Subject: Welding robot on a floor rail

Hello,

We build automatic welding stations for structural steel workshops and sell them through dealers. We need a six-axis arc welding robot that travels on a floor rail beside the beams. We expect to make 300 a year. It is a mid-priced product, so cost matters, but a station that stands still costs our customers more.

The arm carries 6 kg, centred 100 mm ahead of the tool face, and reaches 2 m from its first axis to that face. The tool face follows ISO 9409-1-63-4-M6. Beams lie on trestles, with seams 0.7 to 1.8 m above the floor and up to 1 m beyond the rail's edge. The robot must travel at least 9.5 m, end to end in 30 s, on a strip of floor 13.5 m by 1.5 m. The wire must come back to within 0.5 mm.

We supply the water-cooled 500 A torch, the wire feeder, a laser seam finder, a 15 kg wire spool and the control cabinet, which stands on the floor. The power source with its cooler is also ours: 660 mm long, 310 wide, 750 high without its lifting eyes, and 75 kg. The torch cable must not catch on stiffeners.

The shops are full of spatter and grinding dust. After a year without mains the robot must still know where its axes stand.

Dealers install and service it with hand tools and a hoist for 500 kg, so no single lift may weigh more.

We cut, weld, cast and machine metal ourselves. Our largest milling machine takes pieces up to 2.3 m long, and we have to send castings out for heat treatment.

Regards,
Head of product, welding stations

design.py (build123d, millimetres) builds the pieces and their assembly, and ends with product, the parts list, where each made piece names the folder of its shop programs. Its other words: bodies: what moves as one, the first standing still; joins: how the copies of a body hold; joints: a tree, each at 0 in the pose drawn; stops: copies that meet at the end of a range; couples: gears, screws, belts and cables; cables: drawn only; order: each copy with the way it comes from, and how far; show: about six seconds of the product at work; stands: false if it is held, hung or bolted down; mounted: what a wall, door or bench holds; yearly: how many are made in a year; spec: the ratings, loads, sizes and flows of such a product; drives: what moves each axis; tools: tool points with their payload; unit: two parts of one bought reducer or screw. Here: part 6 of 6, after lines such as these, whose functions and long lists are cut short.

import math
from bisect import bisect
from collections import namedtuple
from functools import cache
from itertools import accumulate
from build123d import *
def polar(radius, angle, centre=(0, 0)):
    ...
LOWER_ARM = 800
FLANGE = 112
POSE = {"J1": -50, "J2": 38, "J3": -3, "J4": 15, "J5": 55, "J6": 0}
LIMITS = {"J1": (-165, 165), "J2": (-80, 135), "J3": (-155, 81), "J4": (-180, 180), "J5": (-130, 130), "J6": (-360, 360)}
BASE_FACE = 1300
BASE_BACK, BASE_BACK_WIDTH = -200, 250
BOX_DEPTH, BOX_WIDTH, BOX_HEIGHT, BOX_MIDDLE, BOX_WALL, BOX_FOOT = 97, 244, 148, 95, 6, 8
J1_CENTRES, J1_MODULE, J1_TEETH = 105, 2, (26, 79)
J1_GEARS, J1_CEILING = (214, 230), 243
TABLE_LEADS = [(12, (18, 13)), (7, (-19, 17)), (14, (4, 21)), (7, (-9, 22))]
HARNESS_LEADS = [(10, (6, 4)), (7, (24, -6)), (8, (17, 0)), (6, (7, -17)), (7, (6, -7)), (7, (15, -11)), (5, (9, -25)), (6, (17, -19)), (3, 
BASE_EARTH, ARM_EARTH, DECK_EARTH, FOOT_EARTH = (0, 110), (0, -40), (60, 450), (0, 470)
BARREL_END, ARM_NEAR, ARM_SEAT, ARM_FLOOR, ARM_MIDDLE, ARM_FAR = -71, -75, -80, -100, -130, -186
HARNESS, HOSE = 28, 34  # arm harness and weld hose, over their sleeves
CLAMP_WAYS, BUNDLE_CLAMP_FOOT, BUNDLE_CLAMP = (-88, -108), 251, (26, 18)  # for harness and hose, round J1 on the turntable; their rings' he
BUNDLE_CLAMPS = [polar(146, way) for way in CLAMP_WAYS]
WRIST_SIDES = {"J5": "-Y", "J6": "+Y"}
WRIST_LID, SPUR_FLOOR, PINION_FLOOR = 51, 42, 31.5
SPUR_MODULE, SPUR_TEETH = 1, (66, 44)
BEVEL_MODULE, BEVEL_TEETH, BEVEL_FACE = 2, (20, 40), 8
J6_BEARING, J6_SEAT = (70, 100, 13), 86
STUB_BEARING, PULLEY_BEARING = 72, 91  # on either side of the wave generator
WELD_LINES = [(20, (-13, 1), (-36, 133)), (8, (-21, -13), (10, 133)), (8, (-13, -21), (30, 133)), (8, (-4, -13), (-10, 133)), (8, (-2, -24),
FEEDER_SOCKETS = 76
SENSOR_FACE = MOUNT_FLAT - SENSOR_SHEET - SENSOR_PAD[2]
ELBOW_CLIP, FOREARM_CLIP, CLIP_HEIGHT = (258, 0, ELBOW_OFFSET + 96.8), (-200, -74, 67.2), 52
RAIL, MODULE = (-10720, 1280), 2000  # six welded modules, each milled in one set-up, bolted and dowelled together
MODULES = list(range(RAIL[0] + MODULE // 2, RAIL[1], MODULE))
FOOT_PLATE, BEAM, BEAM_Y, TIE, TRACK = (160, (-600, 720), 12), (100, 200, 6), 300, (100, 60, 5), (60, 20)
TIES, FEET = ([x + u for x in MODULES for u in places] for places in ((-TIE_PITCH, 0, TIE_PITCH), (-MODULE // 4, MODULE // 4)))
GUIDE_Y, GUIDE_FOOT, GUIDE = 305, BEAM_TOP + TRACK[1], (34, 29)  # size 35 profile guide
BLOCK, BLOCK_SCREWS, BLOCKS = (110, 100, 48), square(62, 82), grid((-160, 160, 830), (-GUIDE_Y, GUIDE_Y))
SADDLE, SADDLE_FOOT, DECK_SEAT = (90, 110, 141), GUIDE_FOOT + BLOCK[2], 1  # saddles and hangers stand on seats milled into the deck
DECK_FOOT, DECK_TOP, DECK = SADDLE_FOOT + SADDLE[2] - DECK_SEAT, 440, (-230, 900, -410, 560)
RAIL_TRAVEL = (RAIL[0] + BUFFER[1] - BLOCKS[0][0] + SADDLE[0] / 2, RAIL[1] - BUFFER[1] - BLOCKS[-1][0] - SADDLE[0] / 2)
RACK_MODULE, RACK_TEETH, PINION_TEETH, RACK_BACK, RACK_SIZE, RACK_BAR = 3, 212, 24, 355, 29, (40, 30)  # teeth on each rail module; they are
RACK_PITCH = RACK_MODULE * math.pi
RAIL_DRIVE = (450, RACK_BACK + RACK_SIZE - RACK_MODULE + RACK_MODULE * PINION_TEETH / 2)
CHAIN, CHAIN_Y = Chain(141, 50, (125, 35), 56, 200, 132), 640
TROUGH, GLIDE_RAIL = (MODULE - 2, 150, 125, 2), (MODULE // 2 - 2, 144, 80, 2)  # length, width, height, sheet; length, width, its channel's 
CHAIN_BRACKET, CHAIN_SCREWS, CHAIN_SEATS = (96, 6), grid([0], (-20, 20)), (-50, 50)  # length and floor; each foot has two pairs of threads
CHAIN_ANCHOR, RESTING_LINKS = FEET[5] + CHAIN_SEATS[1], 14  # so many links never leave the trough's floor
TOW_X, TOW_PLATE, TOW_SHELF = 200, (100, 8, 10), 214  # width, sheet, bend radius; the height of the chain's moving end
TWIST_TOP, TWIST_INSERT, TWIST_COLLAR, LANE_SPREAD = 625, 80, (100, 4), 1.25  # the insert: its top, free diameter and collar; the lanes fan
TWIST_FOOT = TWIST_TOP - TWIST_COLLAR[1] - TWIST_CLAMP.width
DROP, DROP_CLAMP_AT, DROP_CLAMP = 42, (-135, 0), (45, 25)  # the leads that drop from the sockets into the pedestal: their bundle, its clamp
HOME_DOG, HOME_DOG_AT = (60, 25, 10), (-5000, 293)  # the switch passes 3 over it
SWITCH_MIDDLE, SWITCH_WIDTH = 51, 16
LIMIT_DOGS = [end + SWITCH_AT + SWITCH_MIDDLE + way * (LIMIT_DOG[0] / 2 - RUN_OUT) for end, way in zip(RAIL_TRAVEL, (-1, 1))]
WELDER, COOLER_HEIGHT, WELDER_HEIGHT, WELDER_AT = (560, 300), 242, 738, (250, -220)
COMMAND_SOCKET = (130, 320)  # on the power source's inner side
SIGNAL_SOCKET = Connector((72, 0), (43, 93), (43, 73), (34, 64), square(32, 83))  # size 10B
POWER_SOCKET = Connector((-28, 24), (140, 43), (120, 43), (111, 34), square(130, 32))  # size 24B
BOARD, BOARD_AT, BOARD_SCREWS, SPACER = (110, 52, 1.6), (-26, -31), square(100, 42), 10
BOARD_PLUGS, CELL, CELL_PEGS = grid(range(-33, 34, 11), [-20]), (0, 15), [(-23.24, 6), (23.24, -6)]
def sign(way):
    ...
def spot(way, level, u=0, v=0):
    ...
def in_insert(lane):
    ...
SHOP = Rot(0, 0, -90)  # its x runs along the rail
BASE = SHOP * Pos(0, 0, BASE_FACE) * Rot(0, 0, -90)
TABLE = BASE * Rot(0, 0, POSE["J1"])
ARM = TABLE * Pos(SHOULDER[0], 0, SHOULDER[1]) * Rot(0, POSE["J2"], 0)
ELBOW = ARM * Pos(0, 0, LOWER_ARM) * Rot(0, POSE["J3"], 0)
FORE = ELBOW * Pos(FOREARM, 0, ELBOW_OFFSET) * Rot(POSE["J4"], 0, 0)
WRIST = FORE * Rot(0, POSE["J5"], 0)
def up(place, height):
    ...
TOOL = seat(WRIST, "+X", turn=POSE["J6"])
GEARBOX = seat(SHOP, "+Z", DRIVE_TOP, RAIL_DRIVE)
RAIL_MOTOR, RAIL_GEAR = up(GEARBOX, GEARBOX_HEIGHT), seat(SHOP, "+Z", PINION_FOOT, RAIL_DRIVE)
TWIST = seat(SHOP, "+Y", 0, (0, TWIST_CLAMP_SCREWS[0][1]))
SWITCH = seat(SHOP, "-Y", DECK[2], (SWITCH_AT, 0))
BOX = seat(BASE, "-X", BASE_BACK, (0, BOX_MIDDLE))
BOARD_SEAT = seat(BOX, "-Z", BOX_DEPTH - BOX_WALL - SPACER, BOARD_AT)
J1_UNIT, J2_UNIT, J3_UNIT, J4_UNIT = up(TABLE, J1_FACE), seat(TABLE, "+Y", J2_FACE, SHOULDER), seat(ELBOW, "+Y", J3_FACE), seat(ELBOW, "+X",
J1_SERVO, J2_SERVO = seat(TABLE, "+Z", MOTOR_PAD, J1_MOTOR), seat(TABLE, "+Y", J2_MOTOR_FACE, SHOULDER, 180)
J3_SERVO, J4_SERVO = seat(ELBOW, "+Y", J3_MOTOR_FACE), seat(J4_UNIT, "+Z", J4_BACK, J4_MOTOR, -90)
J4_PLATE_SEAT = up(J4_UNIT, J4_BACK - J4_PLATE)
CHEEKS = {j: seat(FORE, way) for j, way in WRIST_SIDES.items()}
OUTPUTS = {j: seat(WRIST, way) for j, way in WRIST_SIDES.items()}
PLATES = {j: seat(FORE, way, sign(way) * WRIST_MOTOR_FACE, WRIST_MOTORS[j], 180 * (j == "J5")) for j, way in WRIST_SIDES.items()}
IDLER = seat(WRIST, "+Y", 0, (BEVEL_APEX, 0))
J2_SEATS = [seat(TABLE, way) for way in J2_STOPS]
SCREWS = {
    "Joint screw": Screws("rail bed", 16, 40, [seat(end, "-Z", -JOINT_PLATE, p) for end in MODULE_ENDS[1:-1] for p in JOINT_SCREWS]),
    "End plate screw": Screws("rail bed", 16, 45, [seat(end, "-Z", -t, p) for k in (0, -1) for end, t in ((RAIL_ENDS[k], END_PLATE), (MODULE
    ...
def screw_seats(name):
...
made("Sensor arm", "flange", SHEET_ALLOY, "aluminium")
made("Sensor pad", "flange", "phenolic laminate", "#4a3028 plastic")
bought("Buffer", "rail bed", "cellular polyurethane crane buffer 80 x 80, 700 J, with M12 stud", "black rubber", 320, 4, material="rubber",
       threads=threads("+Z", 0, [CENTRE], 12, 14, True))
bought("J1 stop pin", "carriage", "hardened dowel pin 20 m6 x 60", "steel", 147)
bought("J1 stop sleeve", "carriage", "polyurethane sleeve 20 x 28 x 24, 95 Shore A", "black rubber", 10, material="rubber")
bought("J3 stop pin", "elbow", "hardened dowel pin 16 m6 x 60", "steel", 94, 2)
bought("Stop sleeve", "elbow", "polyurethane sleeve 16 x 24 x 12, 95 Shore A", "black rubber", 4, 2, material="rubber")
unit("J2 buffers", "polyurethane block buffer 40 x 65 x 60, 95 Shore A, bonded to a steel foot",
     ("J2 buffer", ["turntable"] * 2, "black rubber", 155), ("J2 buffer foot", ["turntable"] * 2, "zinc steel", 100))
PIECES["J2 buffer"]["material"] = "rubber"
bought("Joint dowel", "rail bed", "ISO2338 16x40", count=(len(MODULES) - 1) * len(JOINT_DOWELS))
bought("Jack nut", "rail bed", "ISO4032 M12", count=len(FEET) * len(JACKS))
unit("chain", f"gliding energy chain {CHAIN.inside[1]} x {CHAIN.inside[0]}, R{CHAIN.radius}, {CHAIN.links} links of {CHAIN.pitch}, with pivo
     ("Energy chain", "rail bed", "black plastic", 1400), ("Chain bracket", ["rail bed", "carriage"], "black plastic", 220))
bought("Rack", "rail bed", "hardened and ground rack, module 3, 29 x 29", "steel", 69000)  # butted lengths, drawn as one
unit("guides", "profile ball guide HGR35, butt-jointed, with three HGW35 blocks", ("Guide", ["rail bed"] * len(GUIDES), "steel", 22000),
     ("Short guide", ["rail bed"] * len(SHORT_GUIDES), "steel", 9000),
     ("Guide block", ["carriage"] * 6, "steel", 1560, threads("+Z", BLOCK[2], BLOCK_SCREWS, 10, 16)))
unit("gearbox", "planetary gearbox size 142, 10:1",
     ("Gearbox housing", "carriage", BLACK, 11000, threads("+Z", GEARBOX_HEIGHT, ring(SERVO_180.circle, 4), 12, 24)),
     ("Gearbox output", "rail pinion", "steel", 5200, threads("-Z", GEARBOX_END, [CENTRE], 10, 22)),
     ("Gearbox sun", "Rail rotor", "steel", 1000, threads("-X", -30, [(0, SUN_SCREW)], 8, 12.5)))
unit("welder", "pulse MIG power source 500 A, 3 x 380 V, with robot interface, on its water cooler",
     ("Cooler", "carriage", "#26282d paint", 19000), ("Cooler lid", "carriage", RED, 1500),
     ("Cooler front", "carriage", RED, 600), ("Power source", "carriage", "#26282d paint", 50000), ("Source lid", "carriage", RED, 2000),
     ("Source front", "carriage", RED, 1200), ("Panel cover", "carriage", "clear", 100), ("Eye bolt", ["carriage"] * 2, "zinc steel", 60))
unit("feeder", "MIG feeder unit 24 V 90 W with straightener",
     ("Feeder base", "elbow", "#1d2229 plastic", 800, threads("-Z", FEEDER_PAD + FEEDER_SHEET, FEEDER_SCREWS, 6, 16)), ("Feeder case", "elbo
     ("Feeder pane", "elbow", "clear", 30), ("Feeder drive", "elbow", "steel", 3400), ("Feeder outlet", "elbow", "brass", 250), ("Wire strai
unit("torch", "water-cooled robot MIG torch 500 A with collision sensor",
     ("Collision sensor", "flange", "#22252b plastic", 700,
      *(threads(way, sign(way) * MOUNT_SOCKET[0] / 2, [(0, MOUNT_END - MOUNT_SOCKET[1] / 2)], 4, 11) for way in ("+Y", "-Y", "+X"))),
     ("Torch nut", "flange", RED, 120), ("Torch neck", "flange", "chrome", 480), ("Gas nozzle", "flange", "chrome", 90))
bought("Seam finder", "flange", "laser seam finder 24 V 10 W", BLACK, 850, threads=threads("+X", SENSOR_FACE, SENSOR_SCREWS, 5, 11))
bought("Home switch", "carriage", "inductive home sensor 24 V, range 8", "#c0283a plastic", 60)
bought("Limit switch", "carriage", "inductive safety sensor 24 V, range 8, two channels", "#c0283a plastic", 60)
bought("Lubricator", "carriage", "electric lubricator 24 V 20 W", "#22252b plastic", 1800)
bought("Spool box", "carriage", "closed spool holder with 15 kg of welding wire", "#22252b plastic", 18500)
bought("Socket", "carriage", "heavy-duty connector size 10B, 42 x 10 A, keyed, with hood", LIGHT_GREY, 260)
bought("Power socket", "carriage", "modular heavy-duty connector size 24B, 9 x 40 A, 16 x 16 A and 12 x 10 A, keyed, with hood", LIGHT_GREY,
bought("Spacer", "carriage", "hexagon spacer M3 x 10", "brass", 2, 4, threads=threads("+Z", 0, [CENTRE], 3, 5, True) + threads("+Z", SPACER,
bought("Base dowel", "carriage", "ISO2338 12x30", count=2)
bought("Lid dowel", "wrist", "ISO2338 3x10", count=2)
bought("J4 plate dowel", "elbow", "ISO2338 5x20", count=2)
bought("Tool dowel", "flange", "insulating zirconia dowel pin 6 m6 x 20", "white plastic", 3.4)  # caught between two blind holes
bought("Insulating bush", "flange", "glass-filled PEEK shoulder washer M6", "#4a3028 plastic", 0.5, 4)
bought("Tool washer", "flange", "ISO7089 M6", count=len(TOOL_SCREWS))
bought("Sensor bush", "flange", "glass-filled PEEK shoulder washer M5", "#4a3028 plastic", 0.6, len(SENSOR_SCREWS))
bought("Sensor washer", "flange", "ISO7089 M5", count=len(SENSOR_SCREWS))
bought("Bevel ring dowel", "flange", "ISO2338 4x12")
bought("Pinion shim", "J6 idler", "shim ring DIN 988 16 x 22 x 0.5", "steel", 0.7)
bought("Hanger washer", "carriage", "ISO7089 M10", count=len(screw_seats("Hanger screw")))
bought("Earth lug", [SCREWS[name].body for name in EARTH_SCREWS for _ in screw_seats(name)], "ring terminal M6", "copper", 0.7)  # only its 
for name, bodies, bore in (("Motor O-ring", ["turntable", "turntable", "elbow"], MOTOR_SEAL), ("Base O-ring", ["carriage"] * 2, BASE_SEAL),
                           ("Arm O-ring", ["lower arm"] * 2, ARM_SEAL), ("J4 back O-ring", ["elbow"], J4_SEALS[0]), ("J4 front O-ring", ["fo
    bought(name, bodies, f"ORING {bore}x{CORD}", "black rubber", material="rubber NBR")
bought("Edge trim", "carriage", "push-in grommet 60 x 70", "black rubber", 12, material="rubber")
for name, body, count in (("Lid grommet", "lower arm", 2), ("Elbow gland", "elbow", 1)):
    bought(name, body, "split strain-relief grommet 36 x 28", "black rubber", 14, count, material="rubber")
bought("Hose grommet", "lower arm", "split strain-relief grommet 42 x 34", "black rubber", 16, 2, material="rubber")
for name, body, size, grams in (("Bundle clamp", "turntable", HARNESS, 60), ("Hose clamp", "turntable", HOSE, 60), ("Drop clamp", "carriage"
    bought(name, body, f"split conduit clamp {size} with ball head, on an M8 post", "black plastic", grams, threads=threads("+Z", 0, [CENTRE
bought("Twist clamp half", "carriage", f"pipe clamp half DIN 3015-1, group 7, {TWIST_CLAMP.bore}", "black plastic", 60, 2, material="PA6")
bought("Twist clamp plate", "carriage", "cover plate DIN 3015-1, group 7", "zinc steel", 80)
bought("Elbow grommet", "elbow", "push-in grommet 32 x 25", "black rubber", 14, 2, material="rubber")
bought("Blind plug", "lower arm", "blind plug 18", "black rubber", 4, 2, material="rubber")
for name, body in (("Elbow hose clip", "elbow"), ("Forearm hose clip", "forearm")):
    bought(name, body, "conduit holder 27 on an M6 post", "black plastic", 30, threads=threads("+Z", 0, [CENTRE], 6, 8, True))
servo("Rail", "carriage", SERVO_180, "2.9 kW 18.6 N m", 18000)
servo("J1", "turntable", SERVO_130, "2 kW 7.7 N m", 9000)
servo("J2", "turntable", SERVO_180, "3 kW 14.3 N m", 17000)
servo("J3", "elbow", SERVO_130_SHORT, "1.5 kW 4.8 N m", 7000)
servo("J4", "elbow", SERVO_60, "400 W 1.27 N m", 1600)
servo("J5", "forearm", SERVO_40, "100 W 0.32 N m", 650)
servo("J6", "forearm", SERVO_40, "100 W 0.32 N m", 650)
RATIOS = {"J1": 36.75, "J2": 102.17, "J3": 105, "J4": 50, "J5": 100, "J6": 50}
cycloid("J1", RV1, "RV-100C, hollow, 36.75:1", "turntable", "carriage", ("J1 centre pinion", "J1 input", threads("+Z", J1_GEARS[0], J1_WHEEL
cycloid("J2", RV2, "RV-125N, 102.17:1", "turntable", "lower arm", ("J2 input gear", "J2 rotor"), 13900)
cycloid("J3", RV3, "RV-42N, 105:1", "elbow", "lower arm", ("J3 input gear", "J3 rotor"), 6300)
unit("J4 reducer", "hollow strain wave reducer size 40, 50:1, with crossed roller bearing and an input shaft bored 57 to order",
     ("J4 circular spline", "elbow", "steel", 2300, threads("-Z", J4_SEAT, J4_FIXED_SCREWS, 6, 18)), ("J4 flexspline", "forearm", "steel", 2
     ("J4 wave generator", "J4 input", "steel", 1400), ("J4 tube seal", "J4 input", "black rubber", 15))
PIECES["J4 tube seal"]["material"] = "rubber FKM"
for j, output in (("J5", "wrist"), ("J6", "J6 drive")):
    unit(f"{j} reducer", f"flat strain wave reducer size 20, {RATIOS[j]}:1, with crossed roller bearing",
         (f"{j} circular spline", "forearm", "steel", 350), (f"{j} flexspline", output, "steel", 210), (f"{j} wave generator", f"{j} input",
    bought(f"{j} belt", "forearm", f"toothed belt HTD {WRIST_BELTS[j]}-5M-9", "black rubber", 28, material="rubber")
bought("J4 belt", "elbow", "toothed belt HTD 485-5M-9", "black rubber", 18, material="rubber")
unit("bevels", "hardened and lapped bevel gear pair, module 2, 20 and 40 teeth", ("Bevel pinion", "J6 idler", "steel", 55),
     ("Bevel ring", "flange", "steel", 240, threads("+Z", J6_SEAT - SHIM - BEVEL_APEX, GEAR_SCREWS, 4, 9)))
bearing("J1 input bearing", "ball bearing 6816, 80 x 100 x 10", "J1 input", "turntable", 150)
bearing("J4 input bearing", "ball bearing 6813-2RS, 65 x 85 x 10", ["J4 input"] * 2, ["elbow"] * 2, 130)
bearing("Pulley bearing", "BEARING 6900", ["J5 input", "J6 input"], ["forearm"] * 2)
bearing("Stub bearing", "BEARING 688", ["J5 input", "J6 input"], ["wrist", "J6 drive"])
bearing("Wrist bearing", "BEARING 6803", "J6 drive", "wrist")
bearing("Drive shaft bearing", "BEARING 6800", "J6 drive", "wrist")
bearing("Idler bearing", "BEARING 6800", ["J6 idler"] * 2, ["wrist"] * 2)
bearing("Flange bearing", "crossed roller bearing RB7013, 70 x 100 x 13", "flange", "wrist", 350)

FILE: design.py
# The small ball bearings are the sealed 2RS kind; the flange seal is a slim section that a seal maker supplies to size
bought("J1 tube seal", "turntable", "lip seal 70 x 85 x 7 NBR", "black rubber", 20, material="rubber NBR")
bought("Flange seal", "wrist", "lip seal 80 x 96 x 4 NBR", "black rubber", 10, material="rubber NBR")
bought("Neck seal", "wrist", "lip seal 50 x 58 x 4 NBR", "black rubber", 5, material="rubber NBR")
bought("J4 shaft seal", "elbow", "lip seal 65 x 80 x 8 FKM", "black rubber", 20, material="rubber FKM")
for name, kind in SCREWS.items():
    bought(name, kind.body, f"{kind.standard} M{kind.d}x{kind.length}", "zinc steel" if "motor screw" in name else "blackened steel", count=len(screw_seats(name)))

FRAMES = {"rail bed": SHOP, "carriage": SHOP, "base": BASE, "board": BOARD_SEAT,
          "turntable": TABLE, "lower arm": ARM, "elbow": ELBOW, "forearm": FORE, "wrist": WRIST, "flange": TOOL}


def world(place, x=0, y=0, z=0):
    return [round(v, 4) for v in (place * Pos(x, y, z)).position]


def toward(place, way="+Z"):
    step = spot(way, sign(way)) if isinstance(way, str) else Vector(way).normalized()
    return [round(v, 7) for v in (place * Pos(step)).position - place.position]


def hinge(name, on, place, moves=None):
    limits = {"range": [limit - POSE[name] for limit in LIMITS[name]]} if name in LIMITS else {}
    return {"name": name, "type": "hinge", "on": on, "moves": moves or name, "at": world(place), "axis": toward(place), **limits}


def put(copies, place=SHOP, way="+Z", travel=200):
    return {"put": every(copies) if isinstance(copies, str) else copies, "from": toward(place, way), "travel": travel}


def of_module(name, k):
    count = len(every(name)) // len(MODULES)
    return every(name)[count * k:count * (k + 1)]


DOGS = {int(x - RAIL[0]) // MODULE: dog for dog, x in zip(every("Home dog", "Limit dog"), (HOME_DOG_AT[0], *LIMIT_DOGS))}


def rail_module(k):
    """The steps that weld up one module."""
    return [{"put": of_module("Rail foot", k)}, put(of_module("Rail beam", k)), put(of_module("Rail tie", k)),
            *(put([copy], way=way) for copy, way in zip(of_module("Joint plate", k), ("-X", "+X"))), put(of_module("Rail track", k)),
            put(of_module("Rack bar", k), way="+Y"), put(of_module("Rail shield", k)), *([put([DOGS[k]], way="-Y")] if k in DOGS else [])]


def next_module(k):
    return [put(every("Joint dowel")[2 * k - 2:2 * k], way="+X"), {"group": f"module {k + 1}", "steps": rail_module(k)}, put([f"@module {k + 1}"], way="+X")]


def rings(name, *numbers):
    return [f"{name} {side}-{k}" for k in numbers or [1] for side in ("inner", "outer")]


def drive_in(*names):
    """One step for each set of screws that go in the same way."""
    steps = {}
    for name in names:
        for copy, place in zip(every(name), screw_seats(name)):
            steps.setdefault((name, *(round(v, 3) for v in toward(place))), put([], place, travel=SCREWS[name].length + 4))["put"].append(copy)
    return list(steps.values())


def earthed(name):
    lugs = [copy for copy, owner in zip(every("Earth lug"), (n for n in EARTH_SCREWS for _ in screw_seats(n))) if owner == name]
    return [put(lugs, screw_seats(name)[0], travel=20), *drive_in(name)]


def group(name, first, *steps):
    return {"group": name, "steps": [{"put": every(first) if isinstance(first, str) else first}, *steps]}


def main_motor(j, place):
    return [group(f"{j} motor", UNITS[f"{j} motor"], put(f"{j} input gear", place, "-Z", 80), *drive_in(f"{j} gear screw")),
            put([f"Motor O-ring-{j[1]}"], place, travel=20), put([f"@{j} motor"], place), *drive_in(f"{j} motor screw")]


def wrist_drive(j, k, cover):
    cheek = CHEEKS[j]
    return [put(UNITS[f"{j} reducer"][:2], cheek, travel=60), *drive_in(f"{j} output screw"),
            group(f"{j} input", [f"Wrist input cover-{k}"], put(rings("Pulley bearing", k), cheek, "-Z", 30),
                  put([f"Wrist input pulley-{k}"], cheek, travel=40), put(f"{j} wave generator", cheek, "-Z", 30), put(rings("Stub bearing", k), cheek, "-Z", 30)),
            put([f"@{j} input"], cheek, travel=60), *drive_in(f"{j} housing screw"),
            group(f"{j} motor", UNITS[f"{j} motor"], put([f"Wrist motor plate-{k}"], cheek, travel=40), *drive_in(f"{j} motor screw")),
            put([f"@{j} motor"], cheek, travel=140), *drive_in(f"{j} plate screw"), put(f"{j} belt", cheek, travel=30),
            put([f"Wrist motor pulley-{k}"], cheek, travel=40), *drive_in(f"{j} motor set screw"), put(cover, cheek, travel=50), *drive_in(f"{j} cover screw")]


def cable(d, *runs, finish="black rubber"):
    """Each run is a link and points (x, y, z, heading) in its frame."""
    return {"d": d, "finish": finish, "through": [["carriage" if link in ("base", "board") else link, world(FRAMES[link], *p[:3]), toward(FRAMES[link], p[3])]
                                                  for link, *points in runs for p in points]}


def from_socket(y, z, across, above):
    """From a socket through the base and the drop clamp, at that place in its ring, and down through the pedestal's top."""
    (height, slope), radius = DROP_CLAMP, DROP_BEND + above
    middle, (dx, dz) = polar(above, 90 - slope, (DROP_CLAMP_AT[0], height)), polar(1, -slope)
    enters, leaves = (polar(along, -slope, middle) for along in (-16, 8))
    x, level = polar(radius, 270 - slope, leaves)
    return "base", (BASE_BACK - BOX_DEPTH + 16, y, z, "+X"), *((u, across, v, (dx, 0, dz)) for u, v in (enters, leaves)), (x + radius, across, level, "-Z")


def to_twist(start, lane, radius, level):
    """From start to the bottom of a bend at that level, and up through the lane's hole in the twist clamp."""
    x, y = in_insert(lane)
    way = Vector(x - start[0], y - start[1]).normalized()
    return "base", start, (x - radius * way.X, y - radius * way.Y, level, tuple(way)), (x, y, level + radius, "+Z"), (x, y, TWIST_TOP - BASE_FACE, "+Z")


def loop_start(y):
    return LOOP_BACK, y, LOOP_FOOT + DROP_BEND, "-Z"


def looped(start, lane):
    """From the pedestal's back, in a loop under the twist clamp."""
    return to_twist(start, lane, math.dist(start[:2], in_insert(lane)) / 2, LOOP_FOOT)


def from_hose(size, lane):
    radius = 36 + 2 * size
    return to_twist(HOSE_PARTS, lane, radius, TWIST_FOOT - BASE_FACE - radius)


def table_lead(k, socket, y, top, *run):
    """From its socket to the twist clamp, up the J1 tube to that height, and on to its motor."""
    size, lane = TABLE_LEADS[k]
    return cable(size, from_socket(*socket), looped(loop_start(y), lane), ("turntable", (*lane, top, "+Z"), *run))


def in_clamp(k, along):
    """So far along the ring of a clamp on the turntable."""
    height, slope = BUNDLE_CLAMP
    way = (Rot(0, 0, CLAMP_WAYS[k]) * Rot(0, slope, 0) * Pos(1, 0, 0)).position
    return *(Vector(*BUNDLE_CLAMPS[k], BUNDLE_CLAMP_FOOT + height) + way * along), tuple(way)


def to_clamp(k, lane):
    """Up the J1 tube, over its bell mouth, and into the sleeve that begins at the clamp."""
    start = 246 - lane[1] / 2
    return "turntable", (*lane, start, "+Z"), (*polar(60, CLAMP_WAYS[k], lane), 304 + 0.6 * lane[1], (*polar(1, CLAMP_WAYS[k]), 0)), in_clamp(k, -8)


def from_clamp(k):
    return in_clamp(k, -8), in_clamp(k, 12), (*polar(200, CLAMP_WAYS[k]), 269, (*polar(1, CLAMP_WAYS[k]), 0.1))


def through_clip(foot):
    return *foot[:2], foot[2] + CLIP_HEIGHT, "+X"


CHAIN_END, ELBOW_BRANCH, HOSE_END = (150, 380, 466, "-Y"), (178, -10, 80, "+Y"), (-82, -50, 215, (0, -0.4, 1))  # where cables part
WELD_HOSE, OIL_BRANCH, EARTH = (760, 10, 470, "-X"), (-205, -110, 398, "+X"), "#8fa832 plastic"
CHAIN_LOW, CHAIN_HIGH, CHAIN_STRAND = FOOT_PLATE[2] + TROUGH[3] + CHAIN.height / 2, TOW_SHELF + CHAIN.height / 2, CHAIN.width / 3
CHAIN_START, CHAIN_TOW = CHAIN_ANCHOR + CHAIN_BRACKET[0] / 2 + RESTING_LINKS * CHAIN.pitch, TOW_X + CHAIN_BRACKET[0] / 2
CHAIN_BEND = (CHAIN_START + CHAIN_TOW + (CHAIN.links - RESTING_LINKS - 1) * CHAIN.pitch - math.pi * CHAIN.radius) / 2
POWER_PLUG, SIGNAL_PLUG = POWER_SOCKET.centre[0], SIGNAL_SOCKET.centre[0]
# Through J1 all eighteen leads and hoses run unsleeved and greased, each in a lane of its own, and fill 39% of the liner. All are rated for torsion, 180 degrees a metre each way.
# They twist freely along the axis from the twist clamp to the bell mouth, and are clamped untwisted, with 5 of slack, while J1 stands at the middle of its range
DROP_BEND, LOOP_BACK, LOOP_FOOT = 80, -140, 485 - BASE_FACE  # in the base's frame
HARNESS_PARTS, HOSE_PARTS, FEEDER_BRANCH = loop_start(-12), (-150, 92, 530 - BASE_FACE, (1, -0.3, -0.25)), (146, -106, 135, "+Y")
J5_BRANCH, J6_BRANCH = (-440, 0, 46, (1, -0.2, 0)), (-298, -43, 46, "+X")
TORCH_RUN = (("elbow", (165, -5, 218, "+X")), ("forearm", (-645, -5, 2, "+X"), (-425, 0, -10, "+X"), (-230, 0, 6, "+X"), (-75, -6, 6, "+X")),
             ("wrist", (60, -2, 0, "+X")), ("flange", (0, 0, 220, "+Z")))
RAIL_LUG = FOOT_EARTH[1] + 6, FOOT_PLATE[2] + 3
CABLES = [
    # arm harness: its power and signal cores drop into the pedestal, rise through J1, and run to the branch point in the elbow housing
    *[cable(size, from_socket(*socket), ("base", HARNESS_PARTS)) for size, socket in ((22, (POWER_PLUG - 16, 71, -9, 2)), (14, (SIGNAL_PLUG, 71, 13, -3)))],
    *[cable(size, looped(HARNESS_PARTS, lane), to_clamp(0, lane)) for size, lane in HARNESS_LEADS],
    cable(HARNESS, ("turntable", *from_clamp(0), (-24, -294, 390, "+Z"), (60, -330, 490, (1, -0.5, 0.2)), (160, -360, 470, (1, 0.2, -0.5))),
          ("lower arm", (26, -250, 0, "+Y"), (26, -192, 0, "+Y"), (14, -136, 72, (-0.3, 0.1, 1)), (-20, -130, 250, "+Z"), (-20, -130, 600, "+Z"), (8, -136, 728, (0.3, -0.1, 1)),
           (26, -192, LOWER_ARM, "-Y")),
          ("elbow", (102, -282, 40, (0.9, 0, 0.45)), (178, -190, 80, "+Y"), (178, -70, 80, "+Y"), ELBOW_BRANCH)),
    # J1 power and brake, J1 encoder, J2 power and brake, J2 encoder
    table_lead(0, (POWER_PLUG + 12, 71, 4, 13), 10, 270, (16, 54, 420, "+Z"), (-5, 27, 458, (-1, -1.3, 0)), (-26, 0, 420, "-Z"), (-26, 0, 407, "-Z")),
    table_lead(1, (SIGNAL_PLUG - 8, 86, 6, 4), 20, 270, (-26, 46, 400, "+Z"), (-50, 8, 434, "-Y")),
    table_lead(2, (POWER_PLUG + 34, 71, 2, -12), 32, 260, (-6, 34, 370, "+Z"), (-14, 96, 432, "+Y"), (-8, 185, 432, "+Y"), (60, 239, 430, "+X")),
    table_lead(3, (SIGNAL_PLUG + 8, 86, 14, 9), 56, 270, (-22, 58, 380, "+Z"), (-28, 110, 440, "+Y"), (0, 245, 436, (0.6, 1, 0)), (99, 278, 430, "+X")),
    # J3 power and brake, J3 encoder, J4 power and brake, J4 encoder
    cable(10, ("elbow", (172, -10, 76, (-1, 0.3, -0.6)), (114, 50, 40, "+Y"), (116, 80, 40, "+Y"), (132, 150, 14, (0, 1, -0.4)), (93, 181, 0, "-X"))),
    cable(7, ("elbow", (172, -10, 84, (-1, 0.3, -0.6)), (114, 50, 50, "+Y"), (116, 80, 50, "+Y"), (134, 170, 26, (0, 1, -0.4)), (72, 217, 0, "-X"))),
    cable(8, ("elbow", ELBOW_BRANCH, (174, 74, 84, "+Y"), (198, 126, 120, (1, 0.4, 0.8)), (246, 133, 140, (1, 0, 0.2)), (276, 133, 173, "+Z"))),
    cable(6, ("elbow", ELBOW_BRANCH, (183, 74, 76, "+Y"), (215, 128, 112, (1, 0.3, 0.5)), (270, 133, 130, (1, 0, 0.3)), (302, 133, 179, "+Z"))),
    # J5 and J6, each power, brake and encoder in one jacket, through the J4 bore
    cable(7, ("elbow", ELBOW_BRANCH, (173, 76, 75, "+Y"), (146, 104, 120, (-0.4, 0, 1)), (110, 62, 200, (0, -1, 0.4)), (146, 17, 206, "+X")),
          ("forearm", (-645, 14, -13, "+X"), (-520, 20, 30, (1, 0, 0.3)), J5_BRANCH)),
    cable(5, ("forearm", J5_BRANCH, (-396, -14, 46, "+X"))),
    cable(4, ("forearm", J5_BRANCH, (-393, 10, 46, "+X"))),

    cable(7, ("elbow", ELBOW_BRANCH, (182, 76, 85, "+Y"), (152, 110, 126, (-0.4, 0, 1)), (112, 62, 212, (0, -1, 0.4)), (146, 19, 216, "+X")),
          ("forearm", (-645, 19, -4, "+X"), (-500, 40, 34, (1, 0, 0.2)), (-369, 43, 46, "+X"), (-347, 21, 46, "-Y"), (-347, -21, 46, "-Y"), (-325, -43, 46, "+X"),
           J6_BRANCH)),
    cable(5, ("forearm", J6_BRANCH, (-276, -21, 46, "+Y"), (-276, -8, 46, "+Y"), (-298, 14, 46, "-X"))),
    cable(4, ("forearm", J6_BRANCH, (-283, -26, 46, "+Y"), (-301, -10, 46, "-X"))),
    # weld hose (current lead, water out and back, gas, the feeder's lead), up the pedestal, the J1 tube and the lower arm to the sockets on the feeder's base.
    # It crosses the lower arm's plane ahead of the feeder, where no angle of J3 brings the arm
    cable(HOSE, ("carriage", WELD_HOSE, (420, 10, 470, "-X"), (300, 140, 510, "+Y"), (200, 290, 535, "-X"), (98, 190, 535, "-Y")), ("base", HOSE_PARTS)),
    *[cable(size, from_hose(size, lane), to_clamp(1, lane)) for size, lane, _ in WELD_LINES],
    cable(HOSE, ("turntable", *from_clamp(1), (-76, -296, 400, "+Z"), (10, -345, 525, (1, -0.5, 0.2)), (112, -380, 510, (1, 0.2, -0.6))),
          ("lower arm", (-26, -265, 0, "+Y"), (-26, -192, 0, "+Y"), (-34, -136, 60, (-0.14, 0, 1)), (-64, -130, 250, "+Z"), (-64, -130, 600, "+Z"), (-34, -136, 740, (0.14, 0, 1)),
           (-26, -192, LOWER_ARM, "-Y")),
          ("elbow", (60, -312, 68, (0.8, 0, 0.6)), (146, -200, 135, "+Y"), FEEDER_BRANCH)),
    *[cable(size, ("elbow", FEEDER_BRANCH, (FEEDER_SOCKETS, *place, "-X"))) for size, _, place in WELD_LINES],
    # back-up supply of the seven encoders, from the battery board to the signal socket
    *[cable(3, ("board", (x, y, BOARD[2] + 6, "+Z"), (x / 2 + 49, y, 44 - x / 4, "+X"), (SIGNAL_PLUG - BOARD_AT[0], BOARD_AT[1] + 16 + x / 3, 0, "-Z"))) for x, y in BOARD_PLUGS],
    # torch cable (current, wire, gas, water), through the J4 and J6 bores; the collision sensor's lead leaves the arm harness and runs inside its sleeve
    cable(26, ("elbow", (89, 0, 228, "+X")), *TORCH_RUN),
    cable(5, ("elbow", ELBOW_BRANCH, (178, 76, 71, "+Y"), (140, 100, 116, (-0.4, 0, 1)), (102, 62, 198, (0, -1, 0.4)), (122, 10, 218, (1, -1, 0.1))), *TORCH_RUN),
    # The seam finder's 6 mm lead is a retractile spiral, which draws out to three times its length: from the forearm's clip on, 0.6 m gives 1.2 m more,
    # and J5 with a full turn of J6 takes 0.9 m; between the clips, J4 takes a quarter more. It is drawn as the outline of its coil
    cable(24, ("elbow", (47, -42, 190, "+X"), (122, -42, 256, (0.25, 0.05, 1)), (186, -15, 346, (1, 0.4, 0.6)), through_clip(ELBOW_CLIP), (440, -8, 372, (1, -0.2, -0.05))),
          ("forearm", (-401, -30, 146, (1, -0.45, -0.1)), through_clip(FOREARM_CLIP), (40, -36, 124, (1, 0.25, -0.05)), (116, -24, 90, (0.9, -0.05, -1)), (140, -44, 20, (-0.05, -0.4, -1))),
          ("flange", (-80, 10, 160, (0, -1, 0.6)), HOSE_END)),
    cable(6, ("elbow", (178, -190, 80, "+Y"), (176, -120, 132, (-0.2, 0.6, 1)), (140, -84, 196, (-0.5, 0.6, 1)), (122, -42, 256, (0.25, 0.05, 1)))),
    cable(6, ("flange", HOSE_END, (SENSOR_FACE - 28, -58, 262, "+Z"))),
    # wire conduit, from the spool to the straightener
    cable(10, ("carriage", (640, 130, 769, (0.5, 0, 1)), (800, 600, 1400, "+Z"), (400, 600, 1596, (-0.75, -0.63, -0.2)), (215, 436, 1575, (-0.76, -0.64, 0.05)),
               (45, 214, 1687, (-0.45, -0.6, 0.7))),
          ("elbow", (-380, 0, -520, (-0.35, 0, 1)), (-535, 0, -70, (-0.1, 0, 1)), (-456, 0, 213, (1, 0, 0.85)), (-296, 0, 248, "+X"))),
    # the energy chain's moving links, drawn as three round strands
    *[cable(CHAIN_STRAND, ("rail bed", (CHAIN_START, y, CHAIN_LOW, "+X"), (0, y, CHAIN_LOW, "+X")),
            ("carriage", (CHAIN_BEND, y, CHAIN_LOW, "+X"), (CHAIN_BEND + CHAIN.radius, y, CHAIN_LOW + CHAIN.radius, "+Z"), (CHAIN_BEND, y, CHAIN_LOW + 2 * CHAIN.radius, "-X"),
             (CHAIN_TOW, y, CHAIN_HIGH, (-1, 0, -0.3))))
      for y in (CHAIN_Y - CHAIN_STRAND, CHAIN_Y, CHAIN_Y + CHAIN_STRAND)],
    # its leads, bundled from the strain relief to the deck
    cable(52, ("carriage", (CHAIN_TOW, CHAIN_Y, CHAIN_HIGH + 12, "-X"), (TOW_X - 50, CHAIN_Y, CHAIN_HIGH + 12, "-X"), (0, CHAIN_Y + 10, 380, (-0.1, -0.2, 1)),
               (80, 510, 492, (0.7, -0.7, 0)), CHAIN_END)),
    # their branches: arm power, arm signals, rail motor, rail encoder, the power source's mains and its command lead, lubricator, home and limit switches
    cable(24, ("carriage", CHAIN_END, (60, 300, 570, (-0.3, 0, 1)), (POWER_PLUG, 322, 1200, "+Z"), (POWER_PLUG, 322, 1350, "+Z"))),
    cable(14, ("carriage", CHAIN_END, (110, 300, 560, "+Z"), (SIGNAL_PLUG, 322, 1200, "+Z"), (SIGNAL_PLUG, 322, 1359, "+Z"))),
    cable(14, ("carriage", CHAIN_END, (260, 310, 452, "+X"), (560, 315, 452, "+X"), (660, 405, 570, (0, 0.3, 1)), (576, RAIL_DRIVE[1], 651, "-X"))),
    cable(7, ("carriage", CHAIN_END, (260, 290, 448, "+X"), (570, 300, 448, "+X"), (680, 405, 595, (0, 0.3, 1)), (537, RAIL_DRIVE[1], 690, "-X"))),
    cable(20, ("carriage", CHAIN_END, (232, 200, 500, "-Y"), (232, 40, 560, "-Y"), (300, -70, 760, "-Y"))),
    cable(12, ("carriage", CHAIN_END, (206, 200, 510, "-Y"), (300, 90, 660, (0.5, -0.3, 1)),
               (WELDER_AT[0] + COMMAND_SOCKET[0], WELDER_AT[1] + WELDER[1] / 2 + 20, DECK_TOP + COMMAND_SOCKET[1], "-Y"))),
    cable(6, ("carriage", CHAIN_END, (0, 240, 448, "-X"), (-250, 150, 470, "-Y"), (-250, -65, 540, "-Y"))),
    *[cable(5, ("carriage", CHAIN_END, (222, 220, 476, "-Y"), (222, -160, 476, "-Y"), (110, -330, 444, (-1, -0.6, 0)), (-20, y, 424, (-0.4, 0, -1)), (-101, y, 309, "-X")))
      for y in (-422, -422 - SWITCH_WIDTH)],
    # into the weld hose: current (120 mm2), the feeder's lead, water out and back, gas; and the work lead (120 mm2), which trails to the work
    cable(20, ("carriage", (836, -150, 770, "+X"), (930, -60, 700, (0, 1, -0.6)), WELD_HOSE)),
    cable(8, ("carriage", (836, WELDER_AT[1], 770, "+X"), (955, -90, 690, (0, 1, -0.6)), WELD_HOSE)),
    *[cable(8, ("carriage", (WELDER_AT[0] + WELDER[0], y, 540, "+X"), (930, -50, 500, "+Y"), WELD_HOSE)) for y in (-170, -140)],
    cable(8, ("carriage", CHAIN_END, (98, 190, 535, "-Y"))),
    cable(20, ("carriage", (836, -290, 770, "+X"), (950, -320, 620, "-Z"), (880, -430, 470, (-1, -0.3, -0.5)), (610, -466, 334, (-1, 0, -0.4)), (545, -490, 240, "-Z"), (545, -510, 60, "-Z"))),
    # oil from the lubricator, under the deck to the six guide blocks and the pinion
    cable(6, ("carriage", (-250, -110, 514, "-Z"), (-250, -110, 440, "-Z"), OIL_BRANCH)),
    *[cable(4, ("carriage", OIL_BRANCH, (x + 30, y - math.copysign(BLOCK[1] / 2, y), SADDLE_FOOT - 8, (0, y, 0)))) for x, y in BLOCKS],
    cable(4, ("carriage", OIL_BRANCH, (260, 200, 300, (0.4, 1, -0.2)), (280, 330, 280, (0.3, 1, -0.6)), (328, 345, 238, "+X"), (390, 345, 240, "+X"),
              (RAIL_DRIVE[0], 382, 248, (0.3, 1, -0.2)))),
    # protective earth: rail modules, deck, base, and the lower arm from a core of the harness; the motors' leads earth the other links
    cable(5, ("rail bed", (CHAIN_START, CHAIN_Y, CHAIN_LOW, "-X"), (CHAIN_ANCHOR, CHAIN_Y, CHAIN_LOW, "-X"), (CHAIN_ANCHOR - 300, CHAIN_Y, 19, "-X"), (RAIL[0], CHAIN_Y, 19, "-X"),
              (RAIL[0] - 60, CHAIN_Y - 60, 19, "-Y"), (RAIL[0], CHAIN_Y - 120, 19, "+X"), (FEET[1], *RAIL_LUG, (1, -0.1, 0))), finish=EARTH),
    *[cable(5, ("rail bed", (x, *RAIL_LUG, (1, 0.1, 0)), (x + MODULE, *RAIL_LUG, (1, -0.1, 0))), finish=EARTH) for x in FEET[1:-1:2]],
    cable(5, ("carriage", CHAIN_END, (100, 350, 450, "-X"), (DECK_EARTH[0], DECK_EARTH[1] - 6, DECK_TOP + 3, "+Y")), finish=EARTH),
    cable(4, ("base", (BASE_BACK - BOX_DEPTH + 16, POWER_PLUG + 50, 80, "+X"), (BASE_BACK - 3, 6, BASE_EARTH[1], "-Y")), finish=EARTH),
    cable(3, ("lower arm", (26, -200, 0, "+Y"), (6, ARM_FLOOR - 2, ARM_EARTH[1], "-X")), finish=EARTH),
]

product = {
    "name": "Six-axis arc welding robot on a floor rail",
    "yearly": 300,
    "pieces": PIECES,
    "bodies": {body: [f"{name}-{k + 1}" for name, bodies in CARRIERS.items() for k, b in enumerate(bodies) if b == body]
               for body in dict.fromkeys(b for bodies in CARRIERS.values() for b in bodies)},
    "joins": [
        # MAG fillet welds
        *[[copy, beam, "weld"] for k in range(len(MODULES)) for name in ("Rail foot", "Rail tie", "Joint plate") for copy in of_module(name, k) for beam in of_module("Rail beam", k)],
        *[[track, beam, "weld"] for track, beam in zip(every("Rail track"), every("Rail beam"))],
        *[[bar, beam, "weld"] for bar, beam in zip(every("Rack bar"), every("Rail beam")[1::2])],
        *[[dog, f"Rail shield-{k + 1}", "weld"] for k, dog in DOGS.items()],
        *[[foot, f"Rail shield-{k // 2 + 1}", "weld"] for k, foot in enumerate(every("Rail foot"))],
        *[[half, end, "weld"] for half in every("Pedestal half") for end in every("Pedestal foot", "Pedestal top")], [*every("Pedestal half"), "weld"],
        *[[copy, holder, "press"] for name, holder in (
            ("Base dowel", "Pedestal top-1"), ("Lid dowel", "Wrist body-1"), ("Tool dowel", "Tool flange-1"), ("Elbow grommet", "Elbow housing-1"),
            ("Blind plug", "Lower arm-1"), ("Edge trim", "Pedestal half-2"), ("J1 stop pin", "Base-1"), ("J1 stop sleeve", "J1 stop pin-1"),
            ("Elbow gland", "Elbow housing-1"), ("J4 plate dowel", "Elbow housing-1"), ("J4 shaft seal", "Elbow housing-1"),
            ("Neck seal", "Wrist body-1"), ("J6 drive gear", "J6 drive shaft-1"), ("J1 bell mouth", "J1 tube-1"), ("J3 stop pin", "Elbow housing-1"), ("Bevel ring dowel", "Tool flange-1"),
            ("J1 tube seal", "Turntable-1"), ("Flange seal", "Bearing retainer-1"), ("Bevel pinion", "J6 idler gear-1"),
            ("J1 input bearing outer", "Turntable-1"), ("J1 input bearing inner", "J1 centre pinion-1"),
            ("J4 input bearing inner", "J4 wave generator-1"),
            ("Wrist bearing outer", "Wrist lid-1"), ("Wrist bearing inner", "J6 drive shaft-1"),
            ("Drive shaft bearing outer", "Wrist body-1"), ("Drive shaft bearing inner", "J6 drive shaft-1"), ("Idler bearing inner", "J6 idler gear-1"),
            ("J5 wave generator", "Wrist input pulley-1"), ("J6 wave generator", "Wrist input pulley-2")) for copy in every(name)],
        ["Idler bearing outer-1", "Wrist body-1", "press"], ["Idler bearing outer-2", "Wrist lid-1", "press"],
        ["J4 input bearing outer-1", "J4 motor plate-1", "press"], ["J4 input bearing outer-2", "Elbow housing-1", "press"],
        *[["Twist clamp insert-1", half, "clamp"] for half in every("Twist clamp half")],
        *[[grommet, lid, "snap"] for name in ("Lid grommet", "Hose grommet") for grommet, lid in zip(every(name), every("Shoulder lid", "Elbow lid"))],
        *[[pad, pin, "press"] for pad, pin in zip(every("Stop sleeve"), every("J3 stop pin"))],
        *[[pad, foot, "glue"] for pad, foot in zip(every("J2 buffer"), every("J2 buffer foot"))],  # bonded by the buffer's maker
        *[[dowel, f"Joint plate-{2 * (k // 2) + 2}", "press"] for k, dowel in enumerate(every("Joint dowel"))],
        *[[f"{ring_name}-{k}", holder, "press"] for k, j in enumerate(WRIST_SIDES, 1) for ring_name, holder in (
            ("Pulley bearing inner", f"Wrist input pulley-{k}"), ("Pulley bearing outer", f"Wrist input cover-{k}"),
            ("Stub bearing inner", f"Wrist input pulley-{k}"))],
    ],
    "joints": [
        {"name": "rail", "type": "slide", "on": "rail bed", "moves": "carriage", "at": world(SHOP, *BLOCKS[2], GUIDE_FOOT + 20), "axis": toward(SHOP, "+X"), "range": list(RAIL_TRAVEL)},
        hinge("J1", "carriage", J1_UNIT, "turntable"), hinge("J2", "turntable", J2_UNIT, "lower arm"), hinge("J3", "lower arm", J3_UNIT, "elbow"),
        hinge("J4", "elbow", up(J4_UNIT, 308), "forearm"), hinge("J5", "forearm", CHEEKS["J6"], "wrist"), hinge("J6", "wrist", up(TOOL, J6_SEAT + 6), "flange"),
        hinge("rail pinion", "carriage", GEARBOX), hinge("Rail rotor", "carriage", RAIL_MOTOR),
        hinge("J1 input", "turntable", up(TABLE, J1_GEARS[1] + 9)), hinge("J1 rotor", "turntable", J1_SERVO),
        hinge("J2 rotor", "turntable", J2_SERVO), hinge("J3 rotor", "elbow", J3_SERVO), hinge("J4 input", "elbow", J4_PLATE_SEAT), hinge("J4 rotor", "elbow", J4_SERVO),
        *[hinge(f"{j} input", "forearm", up(CHEEKS[j], PULLEY_BEARING + 3)) for j in WRIST_SIDES], *[hinge(f"{j} rotor", "forearm", PLATES[j]) for j in WRIST_SIDES],
        hinge("J6 idler", "wrist", up(IDLER, SPUR_FLOOR)), hinge("J6 drive", "wrist", up(OUTPUTS["J6"], WRIST_LID)),
    ],
    "stops": [{"joint": "rail", "at": RAIL_TRAVEL[0], "between": ["Saddle-1", "Buffer-1"]}, {"joint": "rail", "at": RAIL_TRAVEL[1], "between": ["Saddle-5", "Buffer-3"]}],
    "couples": [
        {"follows": "rail pinion", "drive": "rail", "ratio": -360 / (PINION_TEETH * RACK_PITCH), "between": ["Rail pinion-1", "Rack-1"]},
        {"follows": "Rail rotor", "drive": "rail pinion", "ratio": 10, "between": ["Gearbox sun-1", "Gearbox output-1"], "unit": True},
        {"follows": "J1 input", "drive": "J1", "ratio": -RATIOS["J1"], "between": ["J1 centre pinion-1", "J1 reducer carrier-1"], "unit": True},
        {"follows": "J1 rotor", "drive": "J1 input", "ratio": -J1_TEETH[1] / J1_TEETH[0], "between": ["J1 pinion-1", "J1 wheel-1"]},
        {"follows": "J2 rotor", "drive": "J2", "ratio": RATIOS["J2"], "between": ["J2 input gear-1", "J2 reducer carrier-1"], "unit": True},
        {"follows": "J3 rotor", "drive": "J3", "ratio": -RATIOS["J3"], "between": ["J3 input gear-1", "J3 reducer carrier-1"], "unit": True},
        {"follows": "J6 idler", "drive": "J6", "ratio": -BEVEL_TEETH[1] / BEVEL_TEETH[0], "between": ["Bevel pinion-1", "Bevel ring-1"]},
        {"follows": "J6 drive", "drive": "J6 idler", "ratio": -SPUR_TEETH[1] / SPUR_TEETH[0], "between": ["J6 drive gear-1", "J6 idler gear-1"]},
        *[{"follows": f"{j} input", "drive": drive, "ratio": way * RATIOS[j], "between": [f"{j} wave generator-1", f"{j} flexspline-1"], "unit": True}
          for j, drive, way in (("J4", "J4", -1), ("J5", "J5", 1), ("J6", "J6 drive", -1))],
        {"follows": "J4 rotor", "drive": "J4 input", "between": ["J4 motor pulley-1", "J4 pulley-1"], "belt": "J4 belt-1"},
        *[{"follows": f"{j} rotor", "drive": f"{j} input", "between": [f"Wrist motor pulley-{k}", f"Wrist input pulley-{k}"], "belt": f"{j} belt-1"}
          for k, j in enumerate(WRIST_SIDES, 1)],
    ],
    # Rated: the motor's torque through the gearing at 80%. Peak: the motor's, or what the gearing may take if that is less; the driver limits the current to it.
    "drives": [{"joint": joint, "by": [f"{axis} motor stator-1", f"{axis} motor rotor-1"], "rated": rated, "peak": peak, "speed": speed, "brake": True, **more}
               for joint, axis, rated, peak, speed, more in (
                   ("rail", "Rail", 4100, 10000, 500, {}), ("J1", "J1", 685, 2050, 160, {}), ("J2", "J2", 1165, 3060, 160, {}), ("J3", "J3", 400, 1029, 160, {}),
                   ("J4", "J4", 94, 280, 300, {}), ("J5", "J5", 25, 57, 300, {}), ("J6", "J6", 17, 30, 500, {"with": "J5"}))],
    "tools": [{"on": "Tool flange-1", "at": world(TOOL, z=FLANGE), "payload_kg": 6}],
    # Supply and stop circuit. The cabinet (3 x 380 V, 5 kVA, 16 A breaker, 220 V transformer) holds seven servo drivers and the safety board, and is left out;
    # all its leads, the power source's mains (own 63 A breaker) and the gas come through the energy chain.
    #   Motor rail, 310 V DC link, peak currents: rail 56 A (6 mm2, own lead); through the power socket's 40 A contacts: J1 28 A and J3 20 A (2.5 mm2),
    #     J2 37 A at its torque limit (4 mm2); through its 16 A contacts: J4 8 A (0.75 mm2), J5 and J6 3 A (0.5 mm2).
    #     J1 and J2 have leads of their own; J3 to J6 branch from the arm harness in the elbow housing.
    #   Brake rail, 24 V 5 A: one safety output for each brake, on a pair in that motor's power lead and on the power socket's 10 A contacts.
    #   Encoder rail, 5 V 1.5 A, through the signal socket: one serial input for each encoder. The battery board (3.6 V, 0.2 mA, 2,400 mAh) keeps all seven counts
    #     for sixteen months without mains, the rail's through a pair in the arm's signal lead. The home dog serves only to set the rail's zero.
    #   Sensor rail, 24 V 2 A: seam finder (Ethernet) through the arm harness and the spiral lead; collision sensor (safety input) through the arm harness and the torch cable;
    #     limit switch (safety input), home switch and lubricator (own leads).
    #   Welder's command lead (12 x 0.5 mm2, screened), through the energy chain to the power source's robot socket: a CAN pair that strikes, sets and ends the arc,
    #     the "arc stands" and fault inputs, and two 24 V enable channels from the safety board.
    #   Weld rail, 500 A at 39 V: from the power source through the weld hose to the feeder's base, and on through the torch cable.
    #     The feeder's base, and disc, bushes and dowel at the flange, keep it off the arm; pad and bushes on the sensor arm keep it off the seam finder and its lead.
    #   Feeder rail, 24 V 4 A: the feeder's lead (motor, tacho, gas valve) from the socket between the weld terminals through the weld hose to the feeder's base.
    #   The stop buttons on cabinet and pendant open two channels, which cut all seven drivers, drop the brakes and, through the command lead, stop arc and wire.
    "cables": CABLES,
    "order": [
        *rail_module(0), *(step for k in range(1, len(MODULES)) for step in next_module(k)),

        *drive_in("Joint screw", "Jack screw"), put("Jack nut"), *earthed("Rail earth screw"),
        put("Chain trough"), put("Glide rail"), put(["Chain bracket-1", "Energy chain-1"]), *drive_in("Trough screw", "Glide rail screw", "Chain anchor screw"),
        *(put([copy]) for copy in every("Guide", "Short guide")), *drive_in("Guide screw"),
        put("Rack"), *drive_in("Rack screw"), put("Rail cover"), *drive_in("Rail cover screw"), put("Guide block", way="+X", travel=RAIL[1] - BLOCKS[0][0] + BLOCK[0]),
        put(["Rail end plate-1"], way="-X"), put(["Rail end plate-2"], way="+X"), *drive_in("End plate screw"),
        put(["Buffer-1", "Buffer-2"], way="+X", travel=30), put(["Buffer-3", "Buffer-4"], way="-X", travel=30), put("Saddle"),
        group("deck", "Drive plate", put("Guard back", way="-Y"), *drive_in("Guard back screw"), put("Drive hanger"), put("Deck"), put("Hanger washer"), *drive_in("Hanger screw"),
              put("Mesh bar", way="+Y"), put("Tow plate", way="+Y"), *drive_in("Mesh bar screw", "Tow plate screw", "Mesh screw"),
              put(["Chain bracket-2"]), *drive_in("Chain tow screw")),
        put(["@deck"]), *drive_in("Deck screw"), *earthed("Deck earth screw"),
        put("Switch plate", SWITCH), *drive_in("Switch plate screw"), put("Home switch", SWITCH), put("Limit switch", SWITCH), *drive_in("Switch screw"),
        group("rail drive", UNITS["gearbox"], put("Rail pinion", way="-Z"), put("Pinion washer", way="-Z"), *drive_in("Pinion end screw", "Rail pinion set screw"),
              put(UNITS["Rail motor"]), *drive_in("Rail motor screw", "Sun set screw")),
        put(["@rail drive"]), *drive_in("Gearbox screw"), put("Pinion guard", way="+Y"), *drive_in("Guard screw"),
        group("twist clamp", "Twist bracket", *(put([copy], TWIST, travel=100) for copy in ("Twist clamp half-1", "Twist clamp insert-1", "Twist clamp half-2", "Twist clamp plate-1")),
              *drive_in("Twist clamp screw")),
        group("pedestal", "Pedestal foot", put(["Pedestal half-1"]), put(["Pedestal half-2"], way="+Y"), put("Pedestal top"),
              put(["@twist clamp"], way="-Z"), *drive_in("Twist bracket screw")),
        put(["@pedestal"]), *drive_in("Pedestal screw"), put("Base dowel"), put("Drop clamp"),
        put("Edge trim", way="+Y", travel=30), put("Lubricator", way="-X"), *drive_in("Lubricator screw"),
        put(UNITS["welder"]), *drive_in("Cooler screw"), put("Spool box"), *drive_in("Spool box screw"),

        group("turntable", "Turntable", put("J1 tube seal", way="-Z"), put(rings("J1 input bearing"), way="-Z"), *drive_in("J1 grease plug", "J2 grease plug"), put("Bundle clamp"),
              put("Hose clamp"), *(put(list(pair), place, travel=70) for *pair, place in zip(every("J2 buffer"), every("J2 buffer foot"), J2_SEATS)), *drive_in("J2 buffer screw")),
        group("base", "Base", put("J1 stop pin"), put("J1 stop sleeve"), *drive_in("J1 drain plug"),
              put(["Base O-ring-1"]), put(["Base O-ring-2"], way="-Z"), *earthed("Base earth screw")),
        group("J1 tube", "J1 tube", put("J1 liner")),
        group("J1", UNITS["J1 reducer"] + ["J1 centre pinion-1"], put("J1 wheel"), *drive_in("J1 wheel screw"), put(["@turntable"]), *drive_in("J1 case screw"),
              put(["@base"], way="-Z"), *drive_in("J1 carrier screw"), put(["@J1 tube"], way="-Z", travel=280), *drive_in("J1 tube screw"), put("J1 bell mouth", travel=40)),
        put(["@J1"]), *[put([copy], travel=60) for copy in every("Base screw")], put("Harness bracket", TABLE, "+Y"), *drive_in("Harness bracket screw"),
        group("J1 motor", UNITS["J1 motor"], put("J1 pinion", way="-Z"), *drive_in("J1 pinion set screw")),
        put(["Motor O-ring-1"]), put(["@J1 motor"]), *drive_in("J1 motor screw"),
        put(UNITS["J2 reducer"], TABLE, "-Y"), *drive_in("J2 case screw"), group("lower arm", "Lower arm", put("Arm O-ring", ARM, "+Y")), put(["@lower arm"], ARM, "-Y"),
        put("J2 clamp ring", ARM, "-Y"), *drive_in("J2 carrier screw", "Arm grease plug"), *earthed("Arm earth screw"), *main_motor("J2", J2_SERVO),
        group("elbow", "Elbow housing", put(UNITS["J3 reducer"], ELBOW, "-Y"), *drive_in("J3 case screw", "J3 grease plug"), put("J3 stop pin", ELBOW, "-Y"),
              put("Elbow grommet", ELBOW, "+Y"), put("Elbow gland", ELBOW, "-Y"), put("Stop sleeve", ELBOW, "-Y"), put("Elbow hose clip", ELBOW),
              put("J4 shaft seal", J4_UNIT), put("J4 plate dowel", J4_UNIT, "-Z", 30), *drive_in("J4 grease plug")),
        put(["@elbow"], ELBOW, "+Y"), put("J3 clamp ring", ARM, "-Y"), *drive_in("J3 carrier screw"), *main_motor("J3", J3_SERVO),
        put(every("Shoulder lid", "Elbow lid"), ARM, "-Y"), *drive_in("Shoulder lid screw", "Elbow lid screw"), put(every("Lid grommet", "Hose grommet"), ARM, "-Y"),
        put("Blind plug", ARM, "+Y", 30),
        group("J4 reducer", UNITS["J4 reducer"], put(rings("J4 input bearing", 2), J4_UNIT, "-Z"), put("J4 back O-ring", J4_UNIT, "-Z"), put("J4 front O-ring", J4_UNIT)),
        group("forearm", "Forearm", put("J4 tube", FORE, "-X"), put("Forearm collar", FORE, "-X"), put(["@J4 reducer"], FORE, "-X"),
              *drive_in("J4 output screw", "Cheek plug"), put("Forearm hose clip", FORE)),
        put(["@forearm"], FORE, "+X"), put("J4 clamp ring", ELBOW, "-X", 150), *drive_in("J4 fixed screw"),
        group("J4 plate", "J4 motor plate", put(rings("J4 input bearing"), J4_UNIT, "-Z"),
              put(UNITS["J4 motor"], J4_UNIT), put("J4 nut bar", J4_UNIT, "-Z"), *drive_in("J4 motor screw")),
        put(["@J4 plate"], ELBOW, "-X", 150), *drive_in("J4 plate screw"), *(put(name, ELBOW, "-X", 50) for name in ("J4 pulley", "J4 belt", "J4 motor pulley")),
        *drive_in("J4 pulley set screw", "J4 motor set screw"), put("J4 belt cover", ELBOW, "-X", 50), *drive_in("J4 cover screw"),

        group("spindle", "Tool flange", put("Bevel ring dowel", TOOL, "-Z"), put(rings("Flange bearing"), TOOL, "-Z"), put("Ring shim", TOOL, "-Z"), put("Bevel ring", TOOL, "-Z"),
              *drive_in("Bevel ring screw")),
        group("idler", "J6 idler gear", put("Pinion shim", IDLER, "-Z"), put("Bevel pinion", IDLER, "-Z")),
        group("wrist lid", "Wrist lid", put(rings("Wrist bearing"), IDLER, "-Z"), put(rings("Idler bearing", 2), IDLER, "-Z")),
        group("wrist", "Wrist body", put("Neck seal", TOOL), put(["@spindle"], TOOL), put("Bearing retainer", TOOL), *drive_in("Retainer screw"), put("Flange seal", TOOL),
              put(rings("Idler bearing"), IDLER), put(rings("Drive shaft bearing"), IDLER), put(["@idler"], IDLER), put("J6 drive gear", IDLER),
              put("Lid dowel", IDLER), put(["@wrist lid"], IDLER), *drive_in("Wrist lid screw", "Wrist grease plug")),
        put(["@wrist"], TOOL), put("J5 hub", CHEEKS["J5"], travel=60), put("J6 drive shaft", CHEEKS["J6"], travel=80),
        *wrist_drive("J5", 1, "Right cover"), *wrist_drive("J6", 2, "Left cover"),

        group("feeder bracket", "Feeder bracket", put("Feeder crossbar", ELBOW, "-Z"), *drive_in("Left crossbar screw", "Right crossbar screw")),
        put(["@feeder bracket"], ELBOW), *drive_in("Feeder bracket screw"), put(UNITS["feeder"], ELBOW), *drive_in("Feeder screw"),
        *(put(name, TOOL) for name in ("Tool dowel", "Cable liner", "Insulating disc", "Torch mount", "Insulating bush", "Tool washer")), *drive_in("Tool screw"),
        put(UNITS["torch"], TOOL), *drive_in("Torch screw"),
        group("seam finder", "Seam finder", *(put(name, TOOL, "+X") for name in ("Sensor pad", "Sensor arm", "Sensor bush", "Sensor washer")), *drive_in("Sensor screw")),
        put(["@seam finder"], TOOL, "-X"), *drive_in("Sensor arm screw"),
        group("box", "Connector box", put(every("Socket", "Power socket"), BOX), *drive_in("Socket screw"),
              put("Spacer", BOARD_SEAT), put("Battery board", BOARD_SEAT), *drive_in("Board screw")),
        put(["@box"], BOX), *drive_in("Box screw"),
    ],
    "show": [{"move": {"J1": 50, "J2": -6, "J3": 16, "J4": -15, "J5": -10, "J6": 90}, "seconds": 1.2},
             {"move": {"J2": 14, "J3": 22, "J5": -36, "J6": 0}, "seconds": 0.8},
             {"move": {"rail": -600}, "seconds": 1.6, "steady": True},
             {"move": {"J1": 62, "J2": 20, "J3": 8, "J4": 30, "J5": -20, "J6": -120}, "seconds": 0.9},
             {"move": {"J2": 12, "J3": 20, "J4": -15, "J5": -132, "J6": 0}, "seconds": 0.9},
             {"move": {"rail": 0, "J1": 0, "J2": 0, "J3": 0, "J4": 0, "J5": 0, "J6": 0}, "seconds": 1.8}],
    "stands": False,
    "mounted": every("Rail foot"),
    "spec": {"grams": 2627000},
}
